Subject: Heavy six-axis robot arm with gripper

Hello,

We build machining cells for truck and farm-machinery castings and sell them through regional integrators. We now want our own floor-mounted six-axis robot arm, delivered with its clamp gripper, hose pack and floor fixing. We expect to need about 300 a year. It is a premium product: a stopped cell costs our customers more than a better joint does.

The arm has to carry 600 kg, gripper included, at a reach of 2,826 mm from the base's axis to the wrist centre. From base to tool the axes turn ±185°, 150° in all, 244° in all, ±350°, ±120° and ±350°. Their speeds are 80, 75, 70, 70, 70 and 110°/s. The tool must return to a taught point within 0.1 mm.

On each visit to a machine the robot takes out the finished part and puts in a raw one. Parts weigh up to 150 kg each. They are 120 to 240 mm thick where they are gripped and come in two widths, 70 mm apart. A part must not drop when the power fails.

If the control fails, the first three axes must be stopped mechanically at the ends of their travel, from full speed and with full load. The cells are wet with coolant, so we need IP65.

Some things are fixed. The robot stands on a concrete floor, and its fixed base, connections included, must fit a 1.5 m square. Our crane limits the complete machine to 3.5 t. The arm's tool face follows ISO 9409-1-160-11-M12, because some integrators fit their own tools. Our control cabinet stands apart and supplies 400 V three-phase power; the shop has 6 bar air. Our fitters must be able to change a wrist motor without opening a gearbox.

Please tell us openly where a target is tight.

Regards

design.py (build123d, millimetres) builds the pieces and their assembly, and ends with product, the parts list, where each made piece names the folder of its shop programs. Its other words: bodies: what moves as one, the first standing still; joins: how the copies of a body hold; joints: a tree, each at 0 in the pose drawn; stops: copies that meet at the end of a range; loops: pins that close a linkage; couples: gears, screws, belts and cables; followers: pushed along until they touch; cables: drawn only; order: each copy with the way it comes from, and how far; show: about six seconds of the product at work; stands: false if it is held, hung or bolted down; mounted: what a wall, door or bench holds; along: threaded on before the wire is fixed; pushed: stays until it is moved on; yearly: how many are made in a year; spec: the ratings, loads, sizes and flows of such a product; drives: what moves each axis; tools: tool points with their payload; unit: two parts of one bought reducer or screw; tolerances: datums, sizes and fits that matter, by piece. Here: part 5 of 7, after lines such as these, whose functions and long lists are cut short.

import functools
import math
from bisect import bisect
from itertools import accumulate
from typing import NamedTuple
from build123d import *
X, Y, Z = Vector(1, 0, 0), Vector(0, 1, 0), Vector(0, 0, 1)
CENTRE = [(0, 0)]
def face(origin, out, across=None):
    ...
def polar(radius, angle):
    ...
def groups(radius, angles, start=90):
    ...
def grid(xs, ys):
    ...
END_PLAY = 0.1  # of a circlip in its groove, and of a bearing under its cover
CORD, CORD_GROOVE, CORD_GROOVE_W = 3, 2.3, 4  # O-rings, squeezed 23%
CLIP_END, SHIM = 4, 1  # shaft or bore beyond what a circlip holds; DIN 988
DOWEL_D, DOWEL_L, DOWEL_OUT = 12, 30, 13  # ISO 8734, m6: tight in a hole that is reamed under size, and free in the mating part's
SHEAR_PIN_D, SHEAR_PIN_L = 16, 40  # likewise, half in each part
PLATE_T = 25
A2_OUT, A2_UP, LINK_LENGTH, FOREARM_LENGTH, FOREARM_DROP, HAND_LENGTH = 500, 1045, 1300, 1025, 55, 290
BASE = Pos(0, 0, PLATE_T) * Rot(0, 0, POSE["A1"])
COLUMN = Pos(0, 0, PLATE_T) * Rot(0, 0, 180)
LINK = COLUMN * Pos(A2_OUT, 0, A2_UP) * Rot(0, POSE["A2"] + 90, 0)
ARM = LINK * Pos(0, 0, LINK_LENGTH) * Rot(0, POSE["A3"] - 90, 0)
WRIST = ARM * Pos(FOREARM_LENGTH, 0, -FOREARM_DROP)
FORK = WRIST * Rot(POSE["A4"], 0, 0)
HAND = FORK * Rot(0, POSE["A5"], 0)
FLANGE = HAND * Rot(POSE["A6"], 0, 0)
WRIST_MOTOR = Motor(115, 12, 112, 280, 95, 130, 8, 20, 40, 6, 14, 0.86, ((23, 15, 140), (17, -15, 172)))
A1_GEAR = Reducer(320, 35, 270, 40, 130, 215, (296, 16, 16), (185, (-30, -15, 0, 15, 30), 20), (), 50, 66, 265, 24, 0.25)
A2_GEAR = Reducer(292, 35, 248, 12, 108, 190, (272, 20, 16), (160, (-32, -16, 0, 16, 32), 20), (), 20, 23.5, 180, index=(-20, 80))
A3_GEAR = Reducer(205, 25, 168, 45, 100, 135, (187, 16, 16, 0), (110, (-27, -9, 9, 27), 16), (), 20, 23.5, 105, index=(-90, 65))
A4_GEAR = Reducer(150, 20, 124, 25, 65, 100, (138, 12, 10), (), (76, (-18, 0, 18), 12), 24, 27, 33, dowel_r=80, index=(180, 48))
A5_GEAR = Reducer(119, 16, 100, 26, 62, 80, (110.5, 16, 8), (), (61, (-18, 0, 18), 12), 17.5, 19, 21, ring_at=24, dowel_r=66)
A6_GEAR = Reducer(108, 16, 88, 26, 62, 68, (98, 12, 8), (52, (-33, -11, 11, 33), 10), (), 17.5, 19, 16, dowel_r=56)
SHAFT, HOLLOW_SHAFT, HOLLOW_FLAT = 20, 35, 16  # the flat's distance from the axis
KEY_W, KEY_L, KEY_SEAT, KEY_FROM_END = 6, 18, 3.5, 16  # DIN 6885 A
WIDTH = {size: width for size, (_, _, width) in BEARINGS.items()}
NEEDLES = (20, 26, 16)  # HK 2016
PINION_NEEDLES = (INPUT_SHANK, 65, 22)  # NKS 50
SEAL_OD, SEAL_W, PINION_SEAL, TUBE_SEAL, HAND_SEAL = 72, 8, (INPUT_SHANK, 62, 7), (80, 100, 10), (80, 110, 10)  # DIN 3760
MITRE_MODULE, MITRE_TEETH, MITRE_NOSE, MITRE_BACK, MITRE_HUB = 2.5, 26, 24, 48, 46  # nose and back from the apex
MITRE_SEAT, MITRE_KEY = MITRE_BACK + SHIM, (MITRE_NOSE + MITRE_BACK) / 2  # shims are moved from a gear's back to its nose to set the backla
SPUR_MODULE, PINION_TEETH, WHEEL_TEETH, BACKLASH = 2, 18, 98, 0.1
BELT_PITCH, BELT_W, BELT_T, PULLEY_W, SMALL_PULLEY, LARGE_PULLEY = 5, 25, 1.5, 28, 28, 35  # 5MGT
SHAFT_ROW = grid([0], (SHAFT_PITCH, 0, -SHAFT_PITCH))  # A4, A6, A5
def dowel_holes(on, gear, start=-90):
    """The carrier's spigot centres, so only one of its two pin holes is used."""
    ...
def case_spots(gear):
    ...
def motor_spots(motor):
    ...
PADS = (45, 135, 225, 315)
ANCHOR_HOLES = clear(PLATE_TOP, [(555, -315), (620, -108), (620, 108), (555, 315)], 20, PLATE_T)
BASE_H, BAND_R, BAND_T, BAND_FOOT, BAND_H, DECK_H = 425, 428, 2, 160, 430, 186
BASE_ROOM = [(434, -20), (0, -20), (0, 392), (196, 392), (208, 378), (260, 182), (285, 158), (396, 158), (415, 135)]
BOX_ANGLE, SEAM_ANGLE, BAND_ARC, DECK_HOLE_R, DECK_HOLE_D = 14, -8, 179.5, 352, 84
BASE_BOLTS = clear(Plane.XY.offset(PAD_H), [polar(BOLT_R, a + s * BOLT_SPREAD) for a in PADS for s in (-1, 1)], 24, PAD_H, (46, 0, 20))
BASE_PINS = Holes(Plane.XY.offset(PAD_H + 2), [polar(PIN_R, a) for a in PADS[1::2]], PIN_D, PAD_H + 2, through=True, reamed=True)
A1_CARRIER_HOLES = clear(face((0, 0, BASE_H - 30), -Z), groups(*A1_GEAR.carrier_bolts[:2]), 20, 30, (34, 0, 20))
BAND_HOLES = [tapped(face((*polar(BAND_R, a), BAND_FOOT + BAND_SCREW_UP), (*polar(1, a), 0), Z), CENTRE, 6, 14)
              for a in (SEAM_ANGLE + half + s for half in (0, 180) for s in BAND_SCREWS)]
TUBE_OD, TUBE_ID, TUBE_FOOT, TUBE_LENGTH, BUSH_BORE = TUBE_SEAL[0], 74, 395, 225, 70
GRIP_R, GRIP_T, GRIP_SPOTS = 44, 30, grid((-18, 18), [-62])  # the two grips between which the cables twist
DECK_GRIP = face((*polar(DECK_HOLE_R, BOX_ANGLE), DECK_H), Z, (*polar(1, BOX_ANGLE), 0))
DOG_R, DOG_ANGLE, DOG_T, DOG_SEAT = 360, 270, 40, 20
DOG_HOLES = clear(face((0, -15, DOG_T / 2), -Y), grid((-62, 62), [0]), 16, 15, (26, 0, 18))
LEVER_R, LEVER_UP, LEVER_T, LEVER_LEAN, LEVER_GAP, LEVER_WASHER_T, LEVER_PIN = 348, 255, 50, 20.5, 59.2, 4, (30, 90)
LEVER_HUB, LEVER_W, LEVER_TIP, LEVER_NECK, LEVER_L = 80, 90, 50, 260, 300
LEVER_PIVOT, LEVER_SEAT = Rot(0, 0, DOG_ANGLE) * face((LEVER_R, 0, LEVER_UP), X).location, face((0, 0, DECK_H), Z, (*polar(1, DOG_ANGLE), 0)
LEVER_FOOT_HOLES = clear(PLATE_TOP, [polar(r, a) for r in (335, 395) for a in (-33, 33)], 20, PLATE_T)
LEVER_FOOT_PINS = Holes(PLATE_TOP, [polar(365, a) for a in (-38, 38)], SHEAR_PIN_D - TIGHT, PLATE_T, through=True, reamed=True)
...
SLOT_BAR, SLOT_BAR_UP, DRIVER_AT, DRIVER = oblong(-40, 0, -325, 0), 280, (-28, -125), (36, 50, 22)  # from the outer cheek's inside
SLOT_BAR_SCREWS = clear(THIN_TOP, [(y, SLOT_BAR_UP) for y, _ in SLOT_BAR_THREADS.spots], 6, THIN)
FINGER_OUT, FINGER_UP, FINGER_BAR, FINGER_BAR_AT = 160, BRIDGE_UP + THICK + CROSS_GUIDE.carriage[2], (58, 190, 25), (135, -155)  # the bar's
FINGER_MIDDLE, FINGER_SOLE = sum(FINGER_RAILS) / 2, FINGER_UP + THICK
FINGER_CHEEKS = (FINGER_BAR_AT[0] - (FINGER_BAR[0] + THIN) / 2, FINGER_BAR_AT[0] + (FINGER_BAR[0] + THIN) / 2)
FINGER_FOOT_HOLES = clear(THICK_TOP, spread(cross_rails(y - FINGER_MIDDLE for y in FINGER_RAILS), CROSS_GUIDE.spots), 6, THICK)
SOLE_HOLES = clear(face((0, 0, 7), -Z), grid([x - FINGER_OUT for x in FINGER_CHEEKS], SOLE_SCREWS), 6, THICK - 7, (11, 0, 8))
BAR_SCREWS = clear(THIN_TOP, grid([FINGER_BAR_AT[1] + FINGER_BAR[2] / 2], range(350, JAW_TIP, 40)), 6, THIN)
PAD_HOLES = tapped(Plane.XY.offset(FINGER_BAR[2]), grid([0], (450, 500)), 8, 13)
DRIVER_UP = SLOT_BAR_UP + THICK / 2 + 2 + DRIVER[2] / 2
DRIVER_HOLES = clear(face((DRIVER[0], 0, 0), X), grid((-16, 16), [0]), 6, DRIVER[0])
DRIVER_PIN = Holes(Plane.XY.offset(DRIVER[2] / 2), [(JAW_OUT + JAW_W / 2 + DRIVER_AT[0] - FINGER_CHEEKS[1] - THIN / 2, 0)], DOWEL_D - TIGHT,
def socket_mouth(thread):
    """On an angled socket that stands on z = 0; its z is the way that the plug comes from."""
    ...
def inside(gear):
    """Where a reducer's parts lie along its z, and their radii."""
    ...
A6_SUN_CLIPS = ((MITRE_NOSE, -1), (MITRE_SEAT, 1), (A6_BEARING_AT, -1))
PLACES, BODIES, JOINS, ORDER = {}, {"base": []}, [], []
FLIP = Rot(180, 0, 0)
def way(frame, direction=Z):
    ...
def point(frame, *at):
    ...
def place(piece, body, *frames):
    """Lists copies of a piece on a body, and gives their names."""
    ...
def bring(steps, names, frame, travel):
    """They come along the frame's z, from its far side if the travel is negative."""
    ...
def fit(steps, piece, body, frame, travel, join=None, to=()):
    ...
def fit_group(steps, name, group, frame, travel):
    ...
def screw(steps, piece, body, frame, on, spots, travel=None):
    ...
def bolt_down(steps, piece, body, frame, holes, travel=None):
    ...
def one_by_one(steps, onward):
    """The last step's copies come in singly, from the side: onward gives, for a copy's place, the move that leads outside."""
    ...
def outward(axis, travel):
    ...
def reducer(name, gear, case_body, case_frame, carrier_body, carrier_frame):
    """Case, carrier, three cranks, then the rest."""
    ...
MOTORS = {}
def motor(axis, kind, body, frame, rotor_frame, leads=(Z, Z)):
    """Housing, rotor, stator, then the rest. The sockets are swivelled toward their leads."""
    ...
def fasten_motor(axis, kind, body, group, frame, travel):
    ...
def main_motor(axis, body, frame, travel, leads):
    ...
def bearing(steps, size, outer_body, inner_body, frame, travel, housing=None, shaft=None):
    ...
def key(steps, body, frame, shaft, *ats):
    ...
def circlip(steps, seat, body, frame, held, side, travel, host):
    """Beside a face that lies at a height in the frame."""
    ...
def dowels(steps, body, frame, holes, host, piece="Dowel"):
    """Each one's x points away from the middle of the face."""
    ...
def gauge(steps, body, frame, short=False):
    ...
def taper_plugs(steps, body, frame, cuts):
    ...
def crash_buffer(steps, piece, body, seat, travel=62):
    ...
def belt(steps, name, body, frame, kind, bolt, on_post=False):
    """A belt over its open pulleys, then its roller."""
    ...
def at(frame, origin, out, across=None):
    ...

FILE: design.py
# ---- Base: the A1 reducer is screwed on from below. The loose plates are pinned and bolted to the base, and only then is the floor drilled through them
PLATES = bring(ORDER, place("Floor plate", "base", *(BASE * Pos(0, 0, -PLATE_T) * Rot(0, 0, a) for a in PADS)), BASE, 10)
steps = []
base = fit(steps, "Base", "base", BASE, 10)
A1_AXIS = at(COLUMN, (0, 0, COLUMN_FOOT), -Z)
a1_parts = reducer("A1 reducer", A1_GEAR, "column", A1_AXIS, "base", at(BASE, (0, 0, COLUMN_FOOT), -Z))
a1_sun = place("A1 centre gear", "A1 centre gear", A1_AXIS)[0]
bring(steps, [*a1_parts, a1_sun], BASE, 30)
bolt_down(steps, "Screw M20x60", "base", BASE, A1_CARRIER_HOLES)
tube = fit(steps, "Cable tube", "base", BASE * Pos(0, 0, TUBE_FOOT), 240, "press", [base])
fit(steps, "Tube bush", "base", at(BASE, (0, 0, BASE_ROOM[2][1]), -Z), 20, "press", [base])
group = []
lever_foot = fit(group, "Lever foot", "base", BASE * LEVER_SEAT.location, 10)
LEVER = BASE * LEVER_PIVOT
lever_cheeks = bring(group, place("Lever cheek", "base", *(LEVER * Pos(0, 0, z) for z in (LEVER_GAP / 2, -LEVER_GAP / 2 - LEVER_CHEEK_T))), BASE, 20)
JOINS += [[cheek, lever_foot, "weld"] for cheek in lever_cheeks]  # MAG fillet welds, as all below but the barrel's butt weld
for side in (-1, 1):
    seat = at(LEVER * Rot(0, 0, side * LEVER_LEAN), (-side * (LEVER_W / 2 + LEVER_BUFFER[2]), LEVER_LUG_AT, 0), X * side)
    fit(group, "Lever lug", "base", seat, 180, "weld", lever_cheeks)
    group[-1]["from"] = way(LEVER, Y)
lever_buffers = [crash_buffer(group, "A1 crash buffer", "base", seat, LEVER_BUFFER[2] + 12) for seat in PLACES["Lever lug"]]
washered = []
lever = fit(washered, "Stop lever", "stop lever", LEVER * Rot(0, 0, LEVER_LEAN) * Rot(0, 180, 0) * Pos(0, 0, -LEVER_T / 2), 10)
for side in (LEVER, LEVER * FLIP):
    fit(washered, "Washer M30", "base", side * Pos(0, 0, LEVER_GAP / 2 - LEVER_WASHER_T), 10)
fit_group(group, "stop lever", washered, BASE, 300)
fit(group, "Lever pin", "base", LEVER * Pos(0, 0, -LEVER_PIN[1] / 2), 90, "press", lever_cheeks)
fit_group(steps, "A1 stop", group, LEVER, 200)
bolt_down(steps, "Screw M20x50", "base", PLACES["Lever foot"][0], LEVER_FOOT_HOLES)
JOINS += [[pin, lever_foot, "press"] for pin in screw(steps, "Shear pin", "base", BASE, LEVER_SEAT.offset(-SHEAR_PIN_L / 2), LEVER_FOOT_PINS.spots, 50)]
fit(steps, "Mastering post", "base", BASE * Rot(0, 0, MARK_ANGLE) * Pos(MARK_R, 0, MARK_FOOT), 40, "press", [base])
fit_group(ORDER, "base", steps, BASE, 80)
JOINS += [[pin, base, "press"] for pin in screw(ORDER, "Locating pin", "base", BASE, Plane.XY.offset(-15), BASE_PINS.spots, 90)]
bolt_down(ORDER, "Washer M24", "base", BASE, BASE_BOLTS, 20)
screw(ORDER, "Bolt M24x90", "base", BASE, BASE_BOLTS.face.offset(4), BASE_BOLTS.spots)
ANCHORS = [name for frame in PLACES["Floor plate"] for name in bolt_down(ORDER, "Anchor", "base", frame, ANCHOR_HOLES, 30)]
fit(ORDER, "Cable grip", "base", BASE * DECK_GRIP.location, 20)
screw(ORDER, "Screw M10x45", "base", BASE, DECK_GRIP.offset(GRIP_T), GRIP_SPOTS)

# ---- Motor stand and column


def past_lever(spot):
    return way(LEVER, X * math.copysign(340, (LEVER.inverse() * spot).position.X))


steps = []
stand = fit(steps, "Motor stand", "column", STAND, 10)
fit(steps, "Tube seal", "column", STAND, -20, "press", [stand])
PINION_SEAT = STAND * PINION_MOUTH.location
fit(steps, "Pinion seal", "column", PINION_SEAT * Pos(0, 0, -NEEDLES_END - PINION_SEAL[2]), 45, "press", [stand])
fit(steps, "Pinion bearing", "column", PINION_SEAT * Pos(0, 0, -NEEDLES_END), 40, "press", [stand])
circlip(steps, PINION_NEEDLES[1], "column", PINION_SEAT, -NEEDLES_IN, 1, 15, stand)
fit_group(ORDER, "motor stand", steps, STAND, 40)
bolt_down(ORDER, "Screw M8x30", "column", STAND, STAND_HOLES)
bolt_down(ORDER, "Oil plug", "column", STAND, STAND_PLUGS, 12)
fit(ORDER, "Tube bush", "base", BASE * Pos(0, 0, TUBE_FOOT + TUBE_LENGTH), 20, "press", [tube])
COLUMN_EARTH = STAND * STAND_EARTH.face.location * Pos(STAND_EARTH.spots[0]) * Rot(0, 0, -90)
fit(ORDER, "Earth lug", "column", COLUMN_EARTH, 10)
ONWARD_EARTH = COLUMN_EARTH * Pos(0, 0, LUG_PALM) * Rot(0, 0, -45)
fit(ORDER, "Earth lug", "column", ONWARD_EARTH, 10)
fit(ORDER, "Screw M8x20", "column", ONWARD_EARTH * Pos(0, 0, LUG_PALM), 22)
COLUMN_GRIP = STAND * Pos(0, 0, STAND_T + GRIP_UP)
bolt_down(ORDER, "Long spacer", "column", STAND, STAND_GRIP_HOLES, 20)
fit(ORDER, "Cable grip", "column", COLUMN_GRIP, 20)
screw(ORDER, "Screw M10x120", "column", COLUMN_GRIP, Plane.XY.offset(GRIP_T), GRIP_SPOTS)
steps = []
column = fit(steps, "Column", "column", COLUMN, 10)
DOG_AT = COLUMN * DOG_BACK.location * Rot(-90, 0, 0) * Pos(0, 0, -DOG_T / 2)
dog = bring(steps, place("Stop dog", "column", DOG_AT), COLUMN, -70)[0]
bolt_down(steps, "Screw M16x50", "column", DOG_AT, DOG_HOLES, 90)
fit_group(ORDER, "column", steps, COLUMN, 340)
screw(ORDER, "Screw M16x60", "column", A1_AXIS, Plane.XY.offset(A1_GEAR.flange_t), case_spots(A1_GEAR), 80)
one_by_one(ORDER, past_lever)
fit(ORDER, "Stand O-ring", "column", STAND * STAND_TOP.offset(-3 - CORD_GROOVE / 2).location, 20)
a1_pinion = main_motor("A1", "column", at(STAND, (0, A1_OFFSET, STAND_H), -Z, -X), 650, (Z, Z))
bolt_down(ORDER, "Oil plug", "column", COLUMN, COLUMN_PLUGS, 12)
gauge(ORDER, "column", COLUMN * A1_INDEX.location)
for holes in SKIRT_PLUGS:
    fit(ORDER, "Hole plug", "column", COLUMN * holes.face.location, 10, "press", [column])
bolt_down(ORDER, "Tail screw M16x20", "column", COLUMN, TAIL_SCREW)
bolt_down(ORDER, "Skirt screw M10x16", "column", COLUMN, SKIRT_SCREW)

# ---- Resolver box
fit(ORDER, "Grommet", "column", COLUMN * LEAD_INLET.location, 30, "press", [column])
fit(ORDER, "Hose flange", "column", COLUMN * HOSE_OUTLET.location, 20)
bolt_down(ORDER, "Screw M6x20", "column", COLUMN * HOSE_OUTLET.location, OUTLET_HOLES)
fit(ORDER, "Resolver box", "column", RDC, 40)
bolt_down(ORDER, "Screw M5x16", "column", RDC, RDC_FEET)
screw(ORDER, "Standoff", "column", RDC, RDC_FEET.face, BOARD_SPOTS, 50)
BOARD_AT = RDC * Pos(0, 0, RDC_FLOOR + STANDOFF_H)
fit(ORDER, "Resolver board", "column", BOARD_AT, 40)
screw(ORDER, "Screw M3x6", "column", BOARD_AT, Plane.XY.offset(BOARD[2]), BOARD_SPOTS)
bolt_down(ORDER, "Socket M12", "column", RDC, RDC_SOCKETS, 10)
RDC_MOUTHS = RDC_SOCKETS.face.offset(14)
screw(ORDER, "Plug M12", "column", RDC, RDC_MOUTHS, RDC_SOCKETS.spots, 12)
fit(ORDER, "Resolver box lid", "column", RDC * Pos(0, 0, RDC_SIZE[2]), 20)
bolt_down(ORDER, "Screw M4x10", "column", RDC * Pos(0, 0, RDC_SIZE[2]), RDC_LID_HOLES)

# ---- Shoulder
A2_AXIS = COLUMN * A2_FACE.location
a2_parts = bring(ORDER, reducer("A2 reducer", A2_GEAR, "column", A2_AXIS, "link arm", at(LINK, (0, A2_SEAT, 0), -Y) * Rot(0, 0, ROD_PIN_ANGLE - 30)), A2_AXIS, 120)
screw(ORDER, "Screw M16x60", "column", A2_AXIS, Plane.XY.offset(A2_GEAR.flange_t), case_spots(A2_GEAR))
a2_pinion = main_motor("A2", "column", at(COLUMN, A2_MOTOR_FACE.origin, -Y, -X), 450, (Y, Y))
STOP = COLUMN * RING_BACK.location
fit(ORDER, "Stop bar", "column", STOP, HORN_ROWS[-1][0] - STOP_LUG_FROM + 3)
one_by_one(ORDER, lambda _: way(STOP, Vector(polar(400, STOP_MIDDLE))))
ORDER[-1]["turn"] = {"at": point(STOP, *polar(BUFFER_R / math.cos(math.radians(BUFFER_SPREAD)), STOP_MIDDLE), 0), "axis": way(STOP), "angle": 0.15}  # it passes the crown, then slides home along its lugs
bolt_down(ORDER, "Stop screw M16x45", "column", STOP, STOP_HOLES)  # both horns are drawn up against their lugs before these are tightened
for seat in BUFFER_SEATS:
    bring(ORDER, place("Buffer", "column", STOP * seat.location), A2_AXIS, 120)
    screw(ORDER, "Screw M10x35", "column", STOP, seat.offset(18), CENTRE, 56)
    one_by_one(ORDER, lambda _: way(A2_AXIS, Z * 120))
for seat, turn in zip(EYE_SEATS, (90, 0, 0)):
    fit(ORDER, "Eye bolt", "column", COLUMN * seat.location * Rot(0, 0, turn), 40)
steps = []
link_arm = fit(steps, "Link arm", "link arm", LINK, 10)
for seat in STRIKER_SEATS:
    crash_buffer(steps, "A2 crash buffer", "link arm", LINK * seat.location, A2_BUFFER[2] + 12)
fit_group(ORDER, "link arm", steps, A2_AXIS, 150)
bolt_down(ORDER, "Screw M20x50", "link arm", LINK, A2_CARRIER_HOLES)
for holes in LINK_PLUGS:
    bolt_down(ORDER, "Oil plug", "link arm", LINK, holes, 12)
gauge(ORDER, "link arm", LINK * A2_INDEX.location, True)
gauge(ORDER, "link arm", LINK * A3_INDEX.location)

# ---- Counterbalance
steps = []
barrel = fit(steps, "Barrel", "cylinder", BALANCER * Pos(0, 0, BARREL_AT), 10)
manifold = fit(steps, "Manifold", "cylinder", BALANCER * Pos(0, 0, MANIFOLD_AT), 90, "weld", [barrel])
foot = fit(steps, "Cylinder foot", "cylinder", BALANCER * Pos(0, 0, EYE_NOSE), -20, "weld", [barrel])
EYE = at(BALANCER, (0, -EYE_T / 2, 0), Y, Z)
eye = fit(steps, "Cylinder eye", "cylinder", EYE, 80, "weld", [foot])
_, pivot_ring = bearing(steps, "GE70", "cylinder", "column", EYE * Pos(0, 0, (EYE_T - WIDTH["GE70"]) / 2), 55, eye)
ROD_FOOT, GLAND_FOOT = BALANCER_SPAN - ROD_END_L - ROD_L, BARREL_AT + BARREL_L - GLAND.outside[0][1]
PISTON_FOOT = ROD_FOOT - PISTON.inside[0][1]
ROD, GLAND_AT, PISTON_AT = (BALANCER * Pos(0, 0, foot) for foot in (ROD_FOOT, GLAND_FOOT, PISTON_FOOT))
piston, gland, plunger = [], [], []
fit(piston, "Piston", "piston", PISTON_AT, 10)
fit(piston, "Piston seal", "piston", PISTON_AT * Pos(0, 0, PISTON.grooves[0][2]), -25)
for _, _, start, _ in PISTON.grooves[2:]:
    fit(piston, "Piston guide ring", "piston", PISTON_AT * Pos(0, 0, start), math.copysign(30, start - PISTON_L / 2))
fit(piston, "Piston back-up ring", "piston", PISTON_AT * Pos(0, 0, PISTON.grooves[1][2]), 16)
fit(piston, "Piston O-ring", "piston", PISTON_AT * Pos(0, 0, PISTON.grooves[1][3] - CORD_GROOVE_W / 2), 12)
gland_body = fit(gland, "Gland", "cylinder", GLAND_AT, 10)
fit(gland, "Gland O-ring", "cylinder", GLAND_AT * Pos(0, 0, GLAND.grooves[0][2] + CORD_GROOVE_W / 2), -25)
fit(gland, "Gland back-up ring", "cylinder", GLAND_AT * Pos(0, 0, GLAND.grooves[0][3] - BACK_UP_W), -25)
fit(gland, "Rod guide ring", "cylinder", GLAND_AT * Pos(0, 0, GLAND.grooves[1][2]), 40)
fit(gland, "Wiper", "cylinder", GLAND_AT * Pos(0, 0, GLAND_L - WIPER[1]), 20, "press", [gland_body])
fit(gland, "Rod seal", "cylinder", GLAND_AT * Pos(0, 0, GLAND.inside[0][1] - SEAL_W), -20, "press", [gland_body])
fit(plunger, "Piston rod", "piston", ROD, 10)
fit_group(plunger, "gland", gland, BALANCER, -330)  # from the piston's end, so that its seals never meet the spanner flats
fit_group(plunger, "piston", piston, BALANCER, -30)
screw(plunger, "Washer M24", "piston", PISTON_AT, face((0, 0, 0), -Z), CENTRE, 10)
screw(plunger, "Bolt M24x90", "piston", PISTON_AT, face((0, 0, -4), -Z), CENTRE)
fit_group(steps, "rod with piston and gland", plunger, BALANCER, 450)
bolt_down(steps, "Screw M6x30", "cylinder", GLAND_AT, GLAND_HOLES)
bolt_down(steps, "Breather", "cylinder", PLACES["Barrel"][0], BREATHER, 12)
fit(steps, "Rod stud", "piston", ROD * Pos(0, 0, ROD_L), 40)
ROD_EYE = at(BALANCER, (0, ROD_EYE_MIDDLE, BALANCER_SPAN), -Y, -Z)
rod_eye = bring(steps, place("Rod eye", "piston", ROD_EYE), BALANCER, 40)[0]
screw(steps, "Set screw M6x8", "piston", ROD_EYE, ROD_EYE_LOCK.face.offset(8 - ROD_EYE_LOCK.depth), CENTRE, 16)
_, rod_ring = bearing(steps, "5012", "piston", "link arm", ROD_EYE * Pos(0, 0, EYE_T - WIDTH["5012"]), 50, rod_eye)
ON_MANIFOLD = BALANCER * Pos(0, 0, MANIFOLD_AT)
for piece, port in zip(("Filling coupling", "Manifold plug", "Pressure gauge"), MANIFOLD_PORTS):
    screw(steps, "Bonded seal M16", "cylinder", ON_MANIFOLD, port.offset(-SPOT_FACE), CENTRE, 10)
    screw(steps, piece, "cylinder", ON_MANIFOLD, port.offset(BONDED_SEALS[16][2] - SPOT_FACE), CENTRE, 20)
PIVOT_AXIS = COLUMN * TAIL.location
fit(ORDER, "Pivot spacer", "column", PIVOT_AXIS, 20)
ROD_PIN_AXIS = LINK * ROD_PIN_BORE.face.location
fit(ORDER, "Rod spacer", "link arm", ROD_PIN_AXIS, 150)
fit_group(ORDER, "counterbalance", steps, PIVOT_AXIS, 200)
ORDER[-1]["turn"] = {"at": list(PIVOT_AT), "axis": way(COLUMN, Y), "angle": 9}  # its rod eye swings up into the link arm's clevis; it is filled once it is pinned
for piece, shape, bolt, body, seats, shoulder in (("Pivot pin", PIVOT_PIN, "Screw M16x180", "column", [pivot_ring, column], PIVOT_AXIS * Pos(0, 0, PIVOT_GAP + WIDTH["GE70"])),
                                                  ("Clevis pin", CLEVIS_PIN, "Screw M16x160", "link arm", [rod_ring, link_arm], ROD_PIN_AXIS * Pos(0, 0, ROD_GAP + WIDTH["5012"]))):
    frame = shoulder * Pos(0, 0, -shape.outside[0][1])
    fit(ORDER, piece, body, frame, 160, "press", seats)
    screw(ORDER, bolt, body, frame, Plane.XY.offset(shape.outside[1][1]), CENTRE)
screw(ORDER, "Bonded seal M24", "cylinder", ON_MANIFOLD, ACCUMULATOR_PORTS.face.offset(-SPOT_FACE), ACCUMULATOR_PORTS.spots, 10)
screw(ORDER, "Accumulator", "cylinder", ON_MANIFOLD, ACCUMULATOR_PORTS.face.offset(BONDED_SEALS[24][2] - SPOT_FACE), ACCUMULATOR_PORTS.spots, 20)
one_by_one(ORDER, lambda _: way(PIVOT_AXIS, Z * 200))

# ---- Elbow
A3_AXIS = ARM * A3_FACE.location
steps = []
forearm = fit(steps, "Forearm", "forearm", ARM, 10)
fit(steps, "Input seal", "forearm", A3_AXIS * Pos(0, 0, -A3_FLOOR - SEAL_W), 65, "press", [forearm])
a3_parts = bring(steps, reducer("A3 reducer", A3_GEAR, "forearm", A3_AXIS, "link arm", at(LINK, (0, A3_SEAT, LINK_LENGTH), -Y)), A3_AXIS, 100)

screw(steps, "Screw M16x50", "forearm", A3_AXIS, Plane.XY.offset(A3_GEAR.flange_t), [spot for spot in case_spots(A3_GEAR) if spot not in ELBOW_STOP_HOLES.spots])
ON_A3_FLANGE = A3_AXIS * Pos(0, 0, A3_GEAR.flange_t)
group = []
elbow_stop = fit(group, "Elbow stop", "forearm", ON_A3_FLANGE, 10)
JOINS += [[pin, elbow_stop, "press"] for pin in screw(group, "Shear pin", "forearm", ON_A3_FLANGE, ELBOW_STOP_PINS.face.offset(-SHEAR_PIN_L / 2), ELBOW_STOP_PINS.spots, 30)]
for holes in ELBOW_BUFFERS:
    crash_buffer(group, "A3 crash buffer", "forearm", ON_A3_FLANGE * holes.face.location)
fit_group(steps, "A3 stop", group, ON_A3_FLANGE, 100)
bolt_down(steps, "Screw M16x90", "forearm", ON_A3_FLANGE, ELBOW_STOP_HOLES)
taper_plugs(steps, "forearm", ARM, [ARM_END_HOLES])
fit_group(ORDER, "forearm", steps, A3_AXIS, -100)
bolt_down(ORDER, "Screw M16x60", "link arm", LINK, A3_CARRIER_HOLES)
a3_pinion = main_motor("A3", "forearm", at(ARM, A3_MOTOR_FACE.origin, -Y, -X), 220, (-Y, Y))

# ---- Wrist, built on a bench round the fork
HALF_TOOTH = Rot(0, 0, 180 / MITRE_TEETH)
A4_AXIS, A5_AXIS, A6_AXIS = at(WRIST, (A4_SEAT, 0, 0), X), at(FORK, (0, A5_SEAT, 0), Y), HAND * A6_FACE.location
wrist = []
fork = fit(wrist, "Fork", "fork", FORK, 10)
for holes in A5_BUFFERS:
    bolt_down(wrist, "Round buffer", "fork", FORK, holes, 12)


def shim_and_key(steps, body, apex, shaft, travel):
    fit(steps, f"Shim {SHAFT}", body, apex * Pos(0, 0, MITRE_BACK), -travel)
    key(steps, body, apex, shaft, MITRE_KEY)


def mitre_gear(steps, body, apex, shaft, travel, bore=SHAFT):
    """It comes from the side of its apex, onto its shims."""
    if bore == HOLLOW_SHAFT:
        fit(steps, f"Shim {bore}", body, apex * Pos(0, 0, MITRE_BACK), -travel)
    gear = fit(steps, "Mitre gear" if bore == SHAFT else "Hollow mitre gear", body, apex, -travel, "press", [shaft])
    circlip(steps, bore, body, apex, MITRE_NOSE, -1, -travel, shaft)
    return gear


def pulley(steps, piece, body, frame, shaft):
    """Onto its key, between two circlips."""
    circlip(steps, SHAFT, body, frame, 0, -1, 70, shaft)
    key(steps, body, frame, shaft, PULLEY_W / 2)
    name = fit(steps, piece, body, frame, 70, "press", [shaft])
    circlip(steps, SHAFT, body, frame, PULLEY_W, 1, 40, shaft)
    return name


# The concentric shafts go in from the rear
CENTRE_APEX, TUBE_FRAME, NOSE_SEAT = at(FORK, (A6_CROSS, 0, 0), -X, -Y), at(FORK, (TUBE_REAR, 0, 0), X, -Y), at(FORK, (NOSE_BEARING_AT, 0, 0), X)
_, nose_ring = bearing(wrist, "6204", "fork", "A6 rotor", NOSE_SEAT, 40, fork)
circlip(wrist, 47, "fork", NOSE_SEAT, WIDTH["6204"], 1, 30, fork)
steps = []
centre_shaft = fit(steps, "Centre shaft", "A6 rotor", CENTRE_APEX, 10, "press", [nose_ring])
circlip(steps, SHAFT, "A6 rotor", CENTRE_APEX, MITRE_SEAT, 1, -120, centre_shaft)
shim_and_key(steps, "A6 rotor", CENTRE_APEX, centre_shaft, 120)
centre_gear = mitre_gear(steps, "A6 rotor", CENTRE_APEX, centre_shaft, 120)
circlip(steps, SHAFT, "A6 rotor", NOSE_SEAT, 0, -1, 30, centre_shaft)
fit_group(wrist, "centre shaft", steps, A4_AXIS, -260)
circlip(wrist, SHAFT, "A6 rotor", NOSE_SEAT, WIDTH["6204"], 1, 30, centre_shaft)
fit(wrist, "End cap", "fork", FORK * NOSE_BORE.offset(-END_CAP_W).location, 30, "press", [fork])
steps = []
tube = fit(steps, "A5 tube", "A5 tube", TUBE_FRAME, 10)
fit(steps, "Needle bearing", "A5 tube", TUBE_FRAME, -20, "press", [tube])
fit(steps, "Needle bearing", "A5 tube", TUBE_FRAME * Pos(0, 0, TUBE_L - NEEDLES[2]), 20, "press", [tube])
bearing(steps, "6307", "fork", "A5 tube", at(FORK, (FORK_REAR + END_PLAY, 0, 0), X), -240, fork, tube)  # the A4 carrier covers its outer ring
tube_gear = mitre_gear(steps, "A5 tube", at(FORK, (A5_CROSS, 0, 0), -X, -Y), tube, 40, HOLLOW_SHAFT)
fit_group(wrist, "A5 tube", steps, A4_AXIS, -320)

# The hand goes in from the front, and the A6 idler through both cheeks
IDLER, TRUNNION_AT = at(HAND, (0, 0, 0), -Y) * HALF_TOOTH, at(FORK, (0, HAND_NEAR - HAND_SEAL[2] - WIDTH["1014"], 0), Y)
steps = []
hand = fit(steps, "Hand", "hand", HAND, 10)
dowels(steps, "hand", HAND, dowel_holes(HAND_BACK, A5_GEAR), hand, "Diamond pin")
_, support_ring = bearing(steps, "1014", "hand", "fork", TRUNNION_AT, 40, hand)  # its rollers slide along the axis, so the reducer alone locates the hand
fit(steps, "Hand seal", "hand", TRUNNION_AT * Pos(0, 0, WIDTH["1014"]), 20, "press", [hand])
bolt_down(steps, "Painted oil plug", "hand", HAND, HAND_PLUG, 12)
taper_plugs(steps, "hand", HAND, HAND_PORTS)
fit_group(wrist, "hand", steps, A6_AXIS, 300)
steps = []
idler = fit(steps, "A6 idler shaft", "A6 idler", IDLER, 10)
circlip(steps, SHAFT, "A6 idler", IDLER, IDLER_BEARING_AT + WIDTH["3204"], 1, -100, idler)
bearing(steps, "3204", "hand", "A6 idler", IDLER * Pos(0, 0, IDLER_BEARING_AT), -100, hand, idler)  # the A5 carrier covers its outer ring
circlip(steps, SHAFT, "A6 idler", IDLER, IDLER_BEARING_AT, -1, -80, idler)
circlip(steps, SHAFT, "A6 idler", IDLER, MITRE_SEAT, 1, -40, idler)
shim_and_key(steps, "A6 idler", IDLER, idler, 40)
fit_group(wrist, "A6 idler", steps, IDLER, 150)
idler_gear = mitre_gear(wrist, "A6 idler", IDLER, idler, 260)
a5_parts = reducer("A5 reducer", A5_GEAR, "fork", A5_AXIS, "hand", at(HAND, (0, A5_SEAT, 0), Y))
bring(wrist, a5_parts, A5_AXIS, -210)
screw(wrist, "Screw M8x30", "fork", A5_AXIS, face((0, 0, 0), -Z), case_spots(A5_GEAR))
screw(wrist, "Screw M12x100", "hand", at(HAND, (0, A5_SEAT, 0), Y), face((0, 0, inside(A5_GEAR).flange), -Z, -X), groups(*A5_GEAR.through_bolts[:2]))
LID, steps = at(FORK, (0, -LID_AT, 0), -Y), []
lid = fit(steps, "A5 lid", "fork", LID, 10)
_, sun_ring = bearing(steps, "3207", "fork", "A5 sun", LID * Pos(0, 0, LID_BEARING_AT), -55, lid)
circlip(steps, SEAL_OD, "fork", LID, LID_BEARING_AT, -1, -30, lid)
fit(steps, "Input seal", "fork", LID * Pos(0, 0, LID_SEAL_AT), -25, "press", [lid])
a5_sun = fit(steps, "A5 sun gear", "A5 sun", LID, -90, "press", [sun_ring])
circlip(steps, HOLLOW_SHAFT, "A5 sun", LID, LID_BEARING_END, 1, 40, a5_sun)
fit(steps, "Needle bearing", "A5 sun", LID * Pos(0, 0, A5_SUN_L - NEEDLES[2]), 20, "press", [a5_sun])
a5_sun_pulley = fit(steps, "Recessed pulley", "A5 sun", LID * Pos(0, 0, A5_SUN_L - PULLEY_W), 35, "press", [a5_sun])
circlip(steps, HOLLOW_SHAFT, "A5 sun", LID, A5_SUN_L - CLIP_END, 1, 20, a5_sun)
fit(steps, "Lid O-ring", "fork", LID * Pos(0, 0, A5_LID.grooves[0][2] + CORD_GROOVE_W / 2), -15)
bolt_down(steps, "Oil plug", "fork", LID, LID_PLUGS, 45)
fit_group(wrist, "A5 lid", steps, LID, 130)
bolt_down(wrist, "Screw M5x20", "fork", LID, LID_HOLES)
idler_pulley = pulley(wrist, "Flanged pulley", "A6 idler", IDLER * Pos(0, 0, A6_BELT_IN), idler)
fit(wrist, "Trunnion", "fork", TRUNNION_AT, 130, "press", [support_ring])
bolt_down(wrist, "Screw M8x25", "fork", TRUNNION_AT, TRUNNION_HOLES)
gauge(wrist, "fork", FORK * A5_INDEX.location)
fit(wrist, "Wrist cap", "fork", FORK * NEAR_FACE.location, 20)
bolt_down(wrist, "Zinc screw M6x16", "fork", FORK * NEAR_FACE.location, CAP_HOLES)
bolt_down(wrist, "Painted oil plug", "fork", FORK, FORK_PLUG, 12)
taper_plugs(wrist, "fork", FORK, [FORK_OUTLET])
SUN_APEX, steps = at(HAND, (0, 0, 0), X, -Y), []
a6_sun = fit(steps, "A6 sun gear", "A6 sun", SUN_APEX, 10)
bearing(steps, "6307", "hand", "A6 sun", SUN_APEX * Pos(0, 0, A6_BEARING_AT), -110, hand, a6_sun)
for clip in A6_SUN_CLIPS[:0:-1]:
    circlip(steps, HOLLOW_SHAFT, "A6 sun", SUN_APEX, *clip, -80, a6_sun)
a6_sun_gear = mitre_gear(steps, "A6 sun", SUN_APEX, a6_sun, 40, HOLLOW_SHAFT)
fit_group(wrist, "A6 sun gear", steps, A6_AXIS, 260)
circlip(wrist, 80, "hand", SUN_APEX, A6_BEARING_AT + WIDTH["6307"], 1, 170, hand)
a6_parts = bring(wrist, reducer("A6 reducer", A6_GEAR, "hand", A6_AXIS, "flange", FLANGE * A6_FACE.location), A6_AXIS, 120)
screw(wrist, "Screw M8x30", "hand", A6_AXIS, Plane.XY.offset(A6_GEAR.flange_t), case_spots(A6_GEAR))
TOOL_FLANGE_FRAME, steps = at(FLANGE, (TOOL_FLANGE_AT, 0, 0), X), []
tool_flange = fit(steps, "Tool flange", "flange", TOOL_FLANGE_FRAME, 10)
dowels(steps, "flange", TOOL_FLANGE_FRAME, TOOL_FLANGE_CUTS[3], tool_flange, "Diamond pin")
fit_group(wrist, "tool flange", steps, A6_AXIS, 40)
bolt_down(wrist, "Screw M10x35", "flange", TOOL_FLANGE_FRAME, TOOL_FLANGE_HOLES)
gauge(wrist, "hand", HAND * A6_INDEX.location, True)

# The two cartridges go in from the side; their sealed bearings shut the fork's grease off from the belts
CROSS = {}
for axis, x, pulley_at in (("A5", A5_CROSS, A5_BELT_IN), ("A6", A6_CROSS, A6_BELT_IN)):
    frame, apex, body, steps = at(FORK, (x, -MITRE_SEAT, 0), -Y), at(FORK, (x, 0, 0), -Y, -X) * HALF_TOOTH, f"{axis} cross shaft", []
    cartridge = fit(steps, "Cartridge", "fork", frame, 10)
    rings = [bearing(steps, "6204", "fork", body, frame * Pos(0, 0, z), travel, cartridge)[1] for z, travel in ((0, -20), (CARTRIDGE.inside[1][1], 20))]
    shaft = fit(steps, body, body, apex, 240, "press", rings)
    if pulley_at > A5_BELT_IN:
        circlip(steps, SHAFT, body, apex, A5_BELT_IN, -1, 70, shaft)
    shim_and_key(steps, body, apex, shaft, 40)
    CROSS[axis] = mitre_gear(steps, body, apex, shaft, 40), pulley(steps, "Small pulley", body, apex * Pos(0, 0, pulley_at), shaft)
    fit_group(wrist, f"{axis} cartridge", steps, frame, 140)
    bolt_down(wrist, "Screw M5x16", "fork", frame, CARTRIDGE_HOLES)
a5_belt = belt(wrist, "A5 side", "fork", FORK, A5_BELT, "Screw M10x45")
a6_belt = belt(wrist, "A6 side", "fork", FORK, A6_BELT, "Screw M10x150", True)
fit(wrist, "Belt cover", "fork", FORK * FAR_FACE.location, 165)
screw(wrist, "Screw M6x20", "fork", FORK, FAR_FACE.offset(COVER_T - SPOT_FACE), COVER_SPOTS)

# The A4 reducer and its housing; the pinion, the pulleys and the belt are then fitted from behind
WHEEL_TURN, HOUSING = Rot(0, 0, 180 / WHEEL_TEETH), at(WRIST, (HOUSING_REAR, 0, 0), X)
dowels(wrist, "fork", FORK, dowel_holes(FORK_BACK, A4_GEAR, 90), fork, "Diamond pin")
a4_parts = reducer("A4 reducer", A4_GEAR, "forearm", A4_AXIS, "fork", at(FORK, (A4_SEAT, 0, 0), X))
a4_sun = place("A4 sun gear", "A4 sun", at(WRIST, (A4_SEAT, 0, 0), X, Z) * WHEEL_TURN)[0]
bring(wrist, [*a4_parts, a4_sun], A4_AXIS, -250)
screw(wrist, "Screw M12x100", "fork", at(FORK, (A4_SEAT, 0, 0), X), face((0, 0, inside(A4_GEAR).flange), -Z, -X), groups(*A4_GEAR.through_bolts[:2]))
gauge(wrist, "fork", FORK * A4_INDEX.location, True)
a4_wheel = fit(wrist, "A4 wheel", "A4 sun", at(WRIST, (WHEEL_AT, 0, 0), X, Z) * WHEEL_TURN, -150, "press", [a4_sun])
circlip(wrist, HOLLOW_SHAFT, "A5 tube", TUBE_FRAME, *TUBE_CLIPS[2], -90, tube)
housing = fit(wrist, "Wrist housing", "forearm", HOUSING, -180)
bolt_down(wrist, "Oil plug", "forearm", HOUSING, HOUSING_PLUGS, 12)
taper_plugs(wrist, "forearm", HOUSING, HOUSING_PORTS)
bearing(wrist, "6007", "forearm", "A5 tube", TUBE_FRAME * Pos(0, 0, FLOATING_AT), -90, housing, tube)  # its seat has no shoulder, so the tube places it
circlip(wrist, HOLLOW_SHAFT, "A5 tube", TUBE_FRAME, *TUBE_CLIPS[1], -70, tube)
tube_pulley = fit(wrist, "Large pulley", "A5 tube", TUBE_FRAME * Pos(0, 0, CLIP_END), -70, "press", [tube])
circlip(wrist, HOLLOW_SHAFT, "A5 tube", TUBE_FRAME, *TUBE_CLIPS[0], -40, tube)
STUBS = {axis: at(WRIST, (STUB_REAR, 0, up), X, across) for axis, (_, up), across in zip(("A4", "A6", "A5"), SHAFT_ROW, (-Z, -Y, -Y))}


def stub_shaft(axis, piece):
    """With its bearing, into the housing's floor."""
    body, seat, group = f"{axis} rotor", STUBS[axis] * Pos(0, 0, STUB_BEARING_AT - STUB_REAR), []
    shaft = fit(group, piece, body, STUBS[axis], 10)
    if piece in SHAFTS:
        circlip(group, SHAFT, body, seat, WIDTH["3204"], 1, 10, shaft)
    bearing(group, "3204", "forearm", body, seat, -100, housing, shaft)
    circlip(group, SHAFT, body, seat, 0, -1, -80, shaft)
    fit_group(wrist, piece, group, seat, -100)
    circlip(wrist, 47, "forearm", seat, 0, -1, -80, housing)
    return shaft


a4_pinion, pulley_shaft = stub_shaft("A4", "A4 pinion"), stub_shaft("A5", "Pulley shaft")
input_pulley = pulley(wrist, "Small pulley", "A5 rotor", STUBS["A5"] * Pos(0, 0, BELT_AT + PULLEY_W - STUB_REAR) * FLIP, pulley_shaft)
input_belt = belt(wrist, "A5 input", "forearm", HOUSING, INPUT_BELT, "Screw M10x35")

# The drive shafts are coupled to the wrist and go into the forearm with it; each motor's toothed sleeve then plugs onto a hub
for (axis, frame), stub in zip(STUBS.items(), (a4_pinion, centre_shaft, pulley_shaft)):
    body, rear, over_gap, steps = f"{axis} rotor", frame * Pos(0, 0, DRIVE_SHAFT_REAR - STUB_REAR), frame * Pos(0, 0, -1 - COUPLING.outside[0][1] / 2), []
    key(wrist, body, frame, stub, KEY_FROM_END)
    fit(wrist, "Coupling", body, over_gap, -40)
    shaft = fit(steps, "Drive shaft", body, rear, 10)
    key(steps, body, rear, shaft, *SHAFTS["Drive shaft"].keys)
    fit(steps, "Coupling hub", body, rear, -40, "press", [shaft])
    screw(steps, "Set screw M6x8", body, rear, HUB_SCREW.face.offset(8 - HUB_SCREW.depth), CENTRE, 20)
    fit_group(wrist, f"{axis} drive shaft", steps, frame, -40)
    bolt_down(wrist, "Set screw M6x8", body, over_gap, COUPLING_HOLES)
screw(ORDER, "Stud", "forearm", ARM, ARM_NOSE, case_spots(A4_GEAR), 20)
fit_group(ORDER, "wrist", wrist, A4_AXIS, 850)
screw(ORDER, "Nut M10", "forearm", A4_AXIS, Plane.XY.offset(A4_GEAR.flange_t), case_spots(A4_GEAR), 14)
one_by_one(ORDER, outward(A4_AXIS, 150))
for axis, frame in STUBS.items():
    rotor_frame = frame * Pos(0, 0, ARM_REAR - FOREARM_LENGTH - STUB_REAR)
    frame = Plane(rotor_frame.position, way(ARM, Y), way(ARM, X)).location
    steps = motor(axis, WRIST_MOTOR, "forearm", frame, rotor_frame)
    fit(steps, "Coupling sleeve", f"{axis} rotor", rotor_frame, 50)
    screw(steps, "Set screw M6x8", f"{axis} rotor", rotor_frame, SLEEVE_SCREW.face.offset(8 - SLEEVE_SCREW.depth), CENTRE, 20)
    fasten_motor(axis, WRIST_MOTOR, "forearm", steps, frame, 90)
bring(ORDER, place("Counterweight", "forearm", ARM), A4_AXIS, -450)
bolt_down(ORDER, "Screw M16x60", "forearm", ARM, WEIGHT_HOLES)

# ---- Hose pack
steps = []
tray = fit(steps, "Hose tray", "forearm", HOSE_BOX, 10)
fit(steps, "Interface plate", "forearm", INTERFACE, 100, "weld", [tray])

fit(steps, "Zinc screw M8x25", "forearm", INTERFACE * Pos(INTERFACE_STUD.spots[0]) * FLIP, 27)
bolt_down(steps, "Nut M8", "forearm", INTERFACE, INTERFACE_STUD, 25)
TRAY_CLAMPS = [HOSE_BOX * Pos(HOSE_CLAMP_AT, side * HOSE_SPREAD, HOSE_UP) * Rot(0, 0, 90) for side in (-1, 1)]
ALONG_TRAY = at(HOSE_BOX, (0, 0, 0), X)
group = []
hose = fit(group, "Tool hose", "forearm", HOSE_BOX, 10)
group.append({"put": place("Return spring", "forearm", HOSE_BOX), "along": hose})
JOINS.append([group[-1]["put"][0], hose, "linked"])
for frame in TRAY_CLAMPS:
    for half in (frame, frame * FLIP):
        fit(group, "Hose clamp", "forearm", half, 60)
fit(steps, "Tray bridge", "forearm", HOSE_BOX * Pos(0, 0, TRAY_H), 20, "weld", [tray])
for piece, side in grid(("Tray panel", "Bridge leg"), (-1, 1)):
    fit(steps, piece, "forearm", at(HOSE_BOX, (0, side * (TRAY_W + TRAY_T) / 2 + TRAY_T / 2, 0), -Y), -20 * side, "weld", [tray])
fit(steps, "Outrigger", "forearm", HOSE_BOX * Pos(OUTRIGGER_AT, 0, -OUTRIGGER_T), -20, "weld", [tray])
ARM_CLAMP = HOSE_BOX * Pos(OUTRIGGER_AT, OUTRIGGER_CLAMP, -OUTRIGGER_T - CLAMP_H) * Rot(0, 180, 0)


def hose_clamp(steps, body, frame, socket=()):
    fit(steps, "Hose clamp", body, frame * FLIP, -20)
    if socket:
        fit_group(steps, "hose socket", socket, frame, 60)
    fit(steps, "Hose clamp", body, frame, 20)
    screw(steps, "Screw M8x120", body, frame, Plane.XY.offset(CLAMP_H), CLAMP_SPOTS)


hose_clamp(steps, "forearm", ARM_CLAMP)
fit_group(steps, "hose", group, ALONG_TRAY, -700)
steps[-1] = {"put": ["@hose"], "path": [way(HOSE_BOX, Z * 12), way(HOSE_BOX, X * -700)]}
screw(steps, "Screw M8x120", "forearm", HOSE_BOX, face((0, 0, 0), -Z), TRAY_CLAMP_SPOTS)
screw(steps, "Nut M8", "forearm", HOSE_BOX, Plane.XY.offset(2 * HOSE_UP - TRAY_T), TRAY_CLAMP_SPOTS, 9)
one_by_one(steps, lambda _: way(HOSE_BOX, X * 80))
fit_group(ORDER, "hose box", steps, HOSE_BOX, 400)
bolt_down(ORDER, "Screw M10x20", "forearm", HOSE_BOX, TRAY_CUTS[0])


def behind(frame, holes, spot):
    return frame * holes.face.location * Pos(*spot, -PANEL_T) * FLIP


def sockets(steps, body, frame, kinds):
    for piece, holes in kinds.items():
        bolt_down(steps, piece, body, frame, holes, 50)
        bring(steps, place(f"Lock nut M{CONNECTORS[piece][0]}", body, *(behind(frame, holes, spot) for spot in holes.spots)), frame * holes.face.location, -42)


fit(ORDER, "Hose protector", "forearm", at(HOSE_BOX, (PROTECTOR_AT, -HOSE_SPREAD, HOSE_UP), X), 60, "clamp", [hose])
sockets(ORDER, "forearm", INTERFACE, INTERFACE_HOLES)
LINK_CLAMPS = [LINK * seat.offset(CLAMP_H).location for seat in CLAMP_SEATS]
for frame in LINK_CLAMPS:
    hose_clamp(ORDER, "link arm", frame)
CLIPS = [ARM * seat.location * Rot(0, 0, turn) for seat, turn in zip(CLIP_SEATS, (180, 0))]
for frame in CLIPS:
    fit(ORDER, "Cable clip", "forearm", frame, 20)
ARM_EARTH = CLIPS[1] * Pos(0, 0, 2) * Rot(0, 0, 165)
fit(ORDER, "Earth lug M6", "forearm", ARM_EARTH, 10)
for frame in (CLIPS[0] * Pos(0, 0, 2), ARM_EARTH * Pos(0, 0, LUG_PALM)):
    fit(ORDER, "Zinc screw M6x12", "forearm", frame, 14)

# ---- Band and connector box
BANDS = [BASE * Pos(0, 0, BAND_FOOT) * Rot(0, 0, SEAM_ANGLE + half) for half in (0, 180)]
steps = []
rear_band = fit(steps, "Rear band", "base", BANDS[0], 10)
PANEL_WAY = at(PANEL, (0, 0, 0), X)
panel = bring(steps, place("Connector panel", "base", PANEL), PANEL_WAY, 20)[0]
JOINS.append([panel, rear_band, "weld"])
fit(steps, "Panel lid", "base", PANEL * Pos(0, 0, PANEL_FOOT - PANEL_T), -20, "weld", [panel])
fit(steps, "Panel lid", "base", PANEL * Pos(0, 0, PANEL_FOOT + PANEL_H), 20, "weld", [panel])
sockets(steps, "base", PANEL, PANEL_HOLES)
BASE_EARTH = behind(PANEL, EARTH_HOLE, *EARTH_HOLE.spots)
fit(steps, "Earth lug", "base", BASE_EARTH, 10)
fit(steps, "Screw M8x20", "base", BASE_EARTH * Pos(0, 0, LUG_PALM), 22)  # its free end takes the earth conductor from the cabinet
bolt_down(steps, "Nut M8", "base", PANEL, EARTH_HOLE, 20)
group, SHELF_AT = [], PANEL * Pos(0, 0, SHELF_UP)
hood = fit(group, "Air hood", "base", HOOD, 10)
fit(group, "Shelf", "base", SHELF_AT, -130, "weld", [hood])
bring(group, place("Air unit", "base", HOOD), at(HOOD, (0, 0, 0), X), 130)
bolt_down(group, "Zinc screw M6x16", "base", HOOD, HOOD_HOLES)
bolt_down(group, "Air coupling", "base", HOOD, HOOD_PORT, 50)
fit_group(steps, "air hood", group, PANEL, 160)
screw(steps, "Zinc screw M8x25", "base", SHELF_AT, face((0, 0, -PANEL_T), -Z), [(x, -y) for x, y in SHELF_HOLES.spots], 105)
one_by_one(steps, outward(PANEL, -150))
bolt_down(steps, "Nut M8", "base", SHELF_AT, SHELF_HOLES, 22)
fit_group(ORDER, "rear band", steps, at(BANDS[0], (0, 0, 0), Y), 450)
bring(ORDER, place("Front band", "base", BANDS[1]), at(BANDS[1], (0, 0, 0), Y), 450)
for holes in BAND_HOLES:
    screw(ORDER, "Zinc screw M6x12", "base", BASE, holes.face.offset(BAND_T), CENTRE)

# ---- Gripper


def crosswise(frame, y):
    """For a plate drawn in x and z, whose face toward +y lies at y."""
    return frame * Plane.XZ.offset(-y).location


def lengthwise(frame, x, thickness=THIN):
    """For a plate drawn in y and z, whose middle lies at x."""
    return frame * Plane.YZ.offset(x - thickness / 2).location


def screw_through(steps, piece, body, frame, holes, side):
    """From above a plate, or from below it."""
    seat = holes.face if side > 0 else face(holes.face.offset(-holes.depth).origin, -Z)
    screw(steps, piece, body, frame, seat, [(x, side * y) for x, y in holes.spots])


def rails(steps, name, guide, body, frame, places, bolt):
    for spot in places:
        fit(steps, name, body, frame * spot, 50)
        bolt_down(steps, bolt, body, frame * spot, rail_holes(guide))


def finger(steps, body, frame, side):
    """Two cheeks on a foot, with the bar between them."""
    group, sole = [], frame * Pos(side * FINGER_OUT, FINGER_MIDDLE, FINGER_UP) * Rot(0, 0, 90 - 90 * side)
    bar = crosswise(frame * Pos(side * FINGER_BAR_AT[0], 0), FINGER_BAR_AT[1] + FINGER_BAR[2])
    fit(group, "Finger bar", body, bar, 10)
    for x, outside in zip(FINGER_CHEEKS, (-side, side)):
        fit(group, "Finger cheek", body, lengthwise(frame, side * x), 20 * outside)
        screw_through(group, "Zinc screw M6x25", body, lengthwise(frame, side * x), BAR_SCREWS, outside)
    bolt_down(group, "Jaw pad", body, bar, PAD_HOLES, 12)
    fit(group, "Finger foot", body, sole, -20)
    bolt_down(group, "Screw M6x25", body, sole, SOLE_HOLES, 40)
    root = frame * Pos(side * (FINGER_CHEEKS[1] + THIN / 2), DRIVER_AT[1], DRIVER_UP) * Rot(0, 0, 90 - 90 * side)
    driver = bring(group, place("Driver block", body, root), at(root, (0, 0, 0), X), 20)[0]
    bolt_down(group, "Zinc screw M6x45", body, root, DRIVER_HOLES)
    fit_group(steps, body, group, frame, 320)
    bolt_down(steps, "Zinc screw M6x30", body, sole, FINGER_FOOT_HOLES)
    return driver, root * Pos(DRIVER_PIN.spots[0])


def jaw_foot(steps, body, frame, side):
    """It goes onto its carriages and its piston rod."""
    middle, group = frame * Pos(side * JAW_OUT, 0), []
    sole, lug = middle * Pos(0, 0, JAW_UP), middle * Pos(0, BEAM_AT, JAW_UP) * Rot(0, 0, 90 - 90 * side)
    fit(group, "Jaw foot", body, sole, 10)
    fit(group, "Jaw lug", body, lug, -20)
    bolt_down(group, "Screw M8x35", body, sole, LUG_SCREWS)
    fit_group(steps, f"{body} foot", group, frame, 80)
    bolt_down(steps, "Screw M6x30", body, sole, JAW_FOOT_HOLES)
    bolt_down(steps, "Screw M6x30", body, lug, LUG_HOLE, 90)


def jaw(steps, body, frame, side):
    """The channel slides onto its foot from behind."""
    middle = frame * Pos(side * JAW_OUT, 0)
    group, floor = [], crosswise(middle, JAW_BACK + FLOOR_T)
    inner, outer = (lengthwise(middle, out * side * (JAW_W + THIN) / 2) for out in (-1, 1))
    fit(group, "Jaw floor", body, floor, 10)
    fit(group, "Work stop", body, floor * Pos(0, 0, -WORK_STOP_T), -20)
    bolt_down(group, "Zinc screw M6x25", body, floor, WORK_STOP_HOLES)
    for piece, cheek, outside in (("Inner cheek", inner, -side), ("Outer cheek", outer, side)):
        fit(group, piece, body, cheek, 20 * outside)
        screw_through(group, "Zinc screw M6x25", body, cheek, FLOOR_SCREWS, outside)
    fit(group, "Slot bar", body, middle * Pos(side * JAW_W / 2, 0, SLOT_BAR_UP) * Rot(0, 90 - 90 * side, 0) * Pos(0, 0, -THICK / 2), 260 * side)
    screw_through(group, "Zinc screw M6x25", body, outer, SLOT_BAR_SCREWS, side)
    fit_group(steps, f"{body} channel", group, crosswise(frame, 0), 380)
    for cheek, outside in ((outer, side), (inner, -side)):
        screw_through(steps, "Zinc screw M8x30", body, cheek, FOOT_SCREWS, outside)
    one_by_one(steps, lambda _: way(frame, Z * 380))


CLAMPS, JAWS = {}, {}

def clamp(steps, name, frame, ridge):
    """One of the two, built up on the wedge; its motor's sockets are swivelled toward the ridge."""
    group, beam, bracket, under, spindle = [], [], [], frame * Pos(0, 0, -THICK), frame * SPINDLE.location
    fit(group, "Slide plate", "flange", under, 10)
    tube = fit(beam, "Beam", "flange", frame, 10)
    foot = fit(bracket, "Motor plate", "flange", crosswise(frame, MOTOR_AT), 10)
    for side in (-1, 1):
        fit(beam, "Beam cap", "flange", lengthwise(frame * Pos(0, BEAM_AT), side * (BEAM[0] + CAP_T) / 2, CAP_T), 20 * side, "weld", [tube])
        fit(bracket, "Gusset", "flange", lengthwise(frame, side * (GUSSET_OUT + THIN / 2)), 30 * side, "weld", [foot])
    fit_group(group, f"{name} beam", beam, frame, 40)
    bolt_down(group, "Screw M8x35", "flange", under, BEAM_HOLES)
    fit_group(group, f"{name} bracket", bracket, frame, 140)
    bolt_down(group, "Screw M6x35", "flange", under, GUSSET_HOLES)
    fit_group(steps, f"{name} plate", group, frame, 200)
    bolt_down(steps, "Zinc screw M10x40", "flange", under, WALL_HOLES)
    rails(steps, "Main rail", MAIN_GUIDE, "flange", frame, MAIN_RAILS, "Zinc screw M8x35")
    carriages = bring(steps, place("Main carriage", name, *(frame * spot for spot in MAIN_CARRIAGES)), spindle, -380)
    pins = bolt_down(steps, "Stop pin", "flange", under, STOP_PIN_HOLES, 14)
    group, yoke, turning = [], crosswise(frame, BLOCK_END), f"{name} screw"
    fit(group, "Yoke", name, yoke, 10)
    ball_screw, nut, _ = bring(group, place("Ball screw", turning, spindle) + place("Ball nut", name, spindle) + place("Thrust block", "flange", spindle), spindle, -130)
    bolt_down(group, "Screw M6x25", name, spindle, NUT_HOLES)
    one_by_one(group, outward(spindle, 140))
    bring(group, place("Slide block", name, *(frame * Pos(side * BLOCK_AT.X, BLOCK_AT.Y, BLOCK_AT.Z) * Rot(0, 90 - 90 * side, 0) for side in (-1, 1))), frame, 120)
    bolt_down(group, "Zinc screw M10x40", name, yoke, YOKE_HOLES)
    fit_group(steps, f"{name} slide", group, frame, 180)
    bolt_down(steps, "Zinc screw M10x60", "flange", spindle, THRUST_HOLES)
    bridge = frame * Pos(0, 0, BRIDGE_UP)
    fit(steps, "Slide bridge", name, bridge, 40)
    bolt_down(steps, "Zinc screw M8x120", name, bridge, BRIDGE_HOLES, 135)
    fit(steps, "Spindle coupling", turning, spindle, -90)
    feet = [at(spindle, (aside, -CLAMP_MOTOR.body / 2, -behind), -Y, (ridge, 0, 1)) for _, aside, behind in CLAMP_MOTOR.sockets]
    case, shaft, *_ = bring(steps, [*place("Clamp motor", "flange", spindle), *place("Clamp motor shaft", turning, spindle),
                                    *(place(f"Clamp motor socket M{size}", "flange", foot)[0] for (size, _, _), foot in zip(CLAMP_MOTOR.sockets, feet))], spindle, -80)
    for hole in COUPLING_SCREWS:
        screw(steps, "Set screw M6x8", turning, spindle, hole.face.offset(8 - hole.depth), CENTRE, 70)
    screw(steps, "Zinc screw M6x20", "flange", spindle, face((0, 0, -CLAMP_MOTOR.flange_t), -Z), motor_spots(CLAMP_MOTOR))
    MOTORS[name] = {"stator": case, "rotor": shaft, "frame": spindle, "sockets": [(size, foot * socket_mouth(size).location) for (size, _, _), foot in zip(CLAMP_MOTOR.sockets, feet)]}
    for size, mouth in MOTORS[name]["sockets"]:
        steps.append({"put": place(f"Plug M{size}", "flange", mouth), "path": [way(mouth, Z * 12), way(frame, Z * -120)]})
    CLAMPS[name] = {"frame": frame, "screw": [ball_screw, nut], "stops": [[carriages[1], pins[1]], [carriages[0], pins[0]]]}
    beds = (("flange", frame * Pos(0, 0, BEAM[2]), JAW_RAILS), (name, bridge * Pos(0, 0, THICK), FINGER_RAILS))
    for body, bed, rows in beds:
        rails(steps, "Cross rail", CROSS_GUIDE, body, bed, cross_rails(rows), "Zinc screw M6x25")
    for side, seat in ON_BEAM.items():
        number = len(JAWS) + 1
        for (_, bed, rows), body, out in zip(beds, (f"jaw {number}", f"finger {number}"), (JAW_OUT, FINGER_OUT)):
            bring(steps, place("Cross carriage", body, *(bed * Pos(side * out, 0) * spot for spot in cross_rails(rows))), at(frame, (0, 0, 0), X), 160 * side)
        cylinder = bring(steps, place("Air cylinder", "flange", frame * seat) + place("Air piston", f"jaw {number}", frame * seat), frame, 60)
        bolt_down(steps, "Screw M6x40", "flange", frame * seat, AIR_CYLINDER_HOLES, 50)
        jaw_foot(steps, f"jaw {number}", frame, side)
        driver, pin = finger(steps, f"finger {number}", frame, side)
        jaw(steps, f"jaw {number}", frame, side)
        fit(steps, "Dowel", f"finger {number}", pin * Pos(0, 0, -DRIVER[2] / 2 - DOWEL_OUT), 50, "press", [driver])
        JAWS[number] = {"clamp": name, "frame": frame * seat, "cylinder": cylinder, "pin": pin * Pos(0, 0, -DRIVER[2] / 2 - DOWEL_OUT / 2)}


steps = []
mount_plate = fit(steps, "Mount plate", "flange", MOUNT * Pos(0, 0, ADAPTER_T), 10)
WEDGE_FRONT = crosswise(MOUNT, WEDGE_ENDS[1])
end_plates = bring(steps, place("End plate", "flange", WEDGE_FRONT, crosswise(MOUNT, WEDGE_ENDS[0] + END_T)), MOUNT, 30)
JOINS += [[end, mount_plate, "weld"] for end in end_plates]  # the gripper's seams are TIG fillet welds
for side, seat in ON_WEDGE.items():
    for piece, out in (("Inner wall", -side), ("Outer wall", side)):
        wall = bring(steps, place(piece, "flange", lengthwise(MOUNT * seat, out * (WALL_AT + THICK / 2), THICK)), MOUNT * seat, 220)[0]
        JOINS += [[wall, end, "weld"] for end in end_plates]
        if piece == "Outer wall":
            JOINS.append([wall, mount_plate, "weld"])  # the open corner along its foot is filled
JOINS.append([bring(steps, place("Hose arm", "flange", crosswise(MOUNT, HOLDER_AT[1] - CLAMP_H)), MOUNT, -30)[0], mount_plate, "weld"])
BUS_BOX_SEAT, TERMINAL_SEAT = WEDGE_FRONT * BUS_BOX_AT * FLIP, WEDGE_FRONT * TERMINAL_AT * FLIP
for piece, frame, bolt, holes in (("Field bus box", BUS_BOX_SEAT, "Screw M6x40", BUS_BOX_HOLES), ("Valve terminal", TERMINAL_SEAT, "Zinc screw M6x16", TERMINAL_HOLES)):
    fit(steps, piece, "flange", frame, 130)
    bolt_down(steps, bolt, "flange", frame, holes)
HOLDER = at(MOUNT, HOLDER_AT, -Y)
group = []
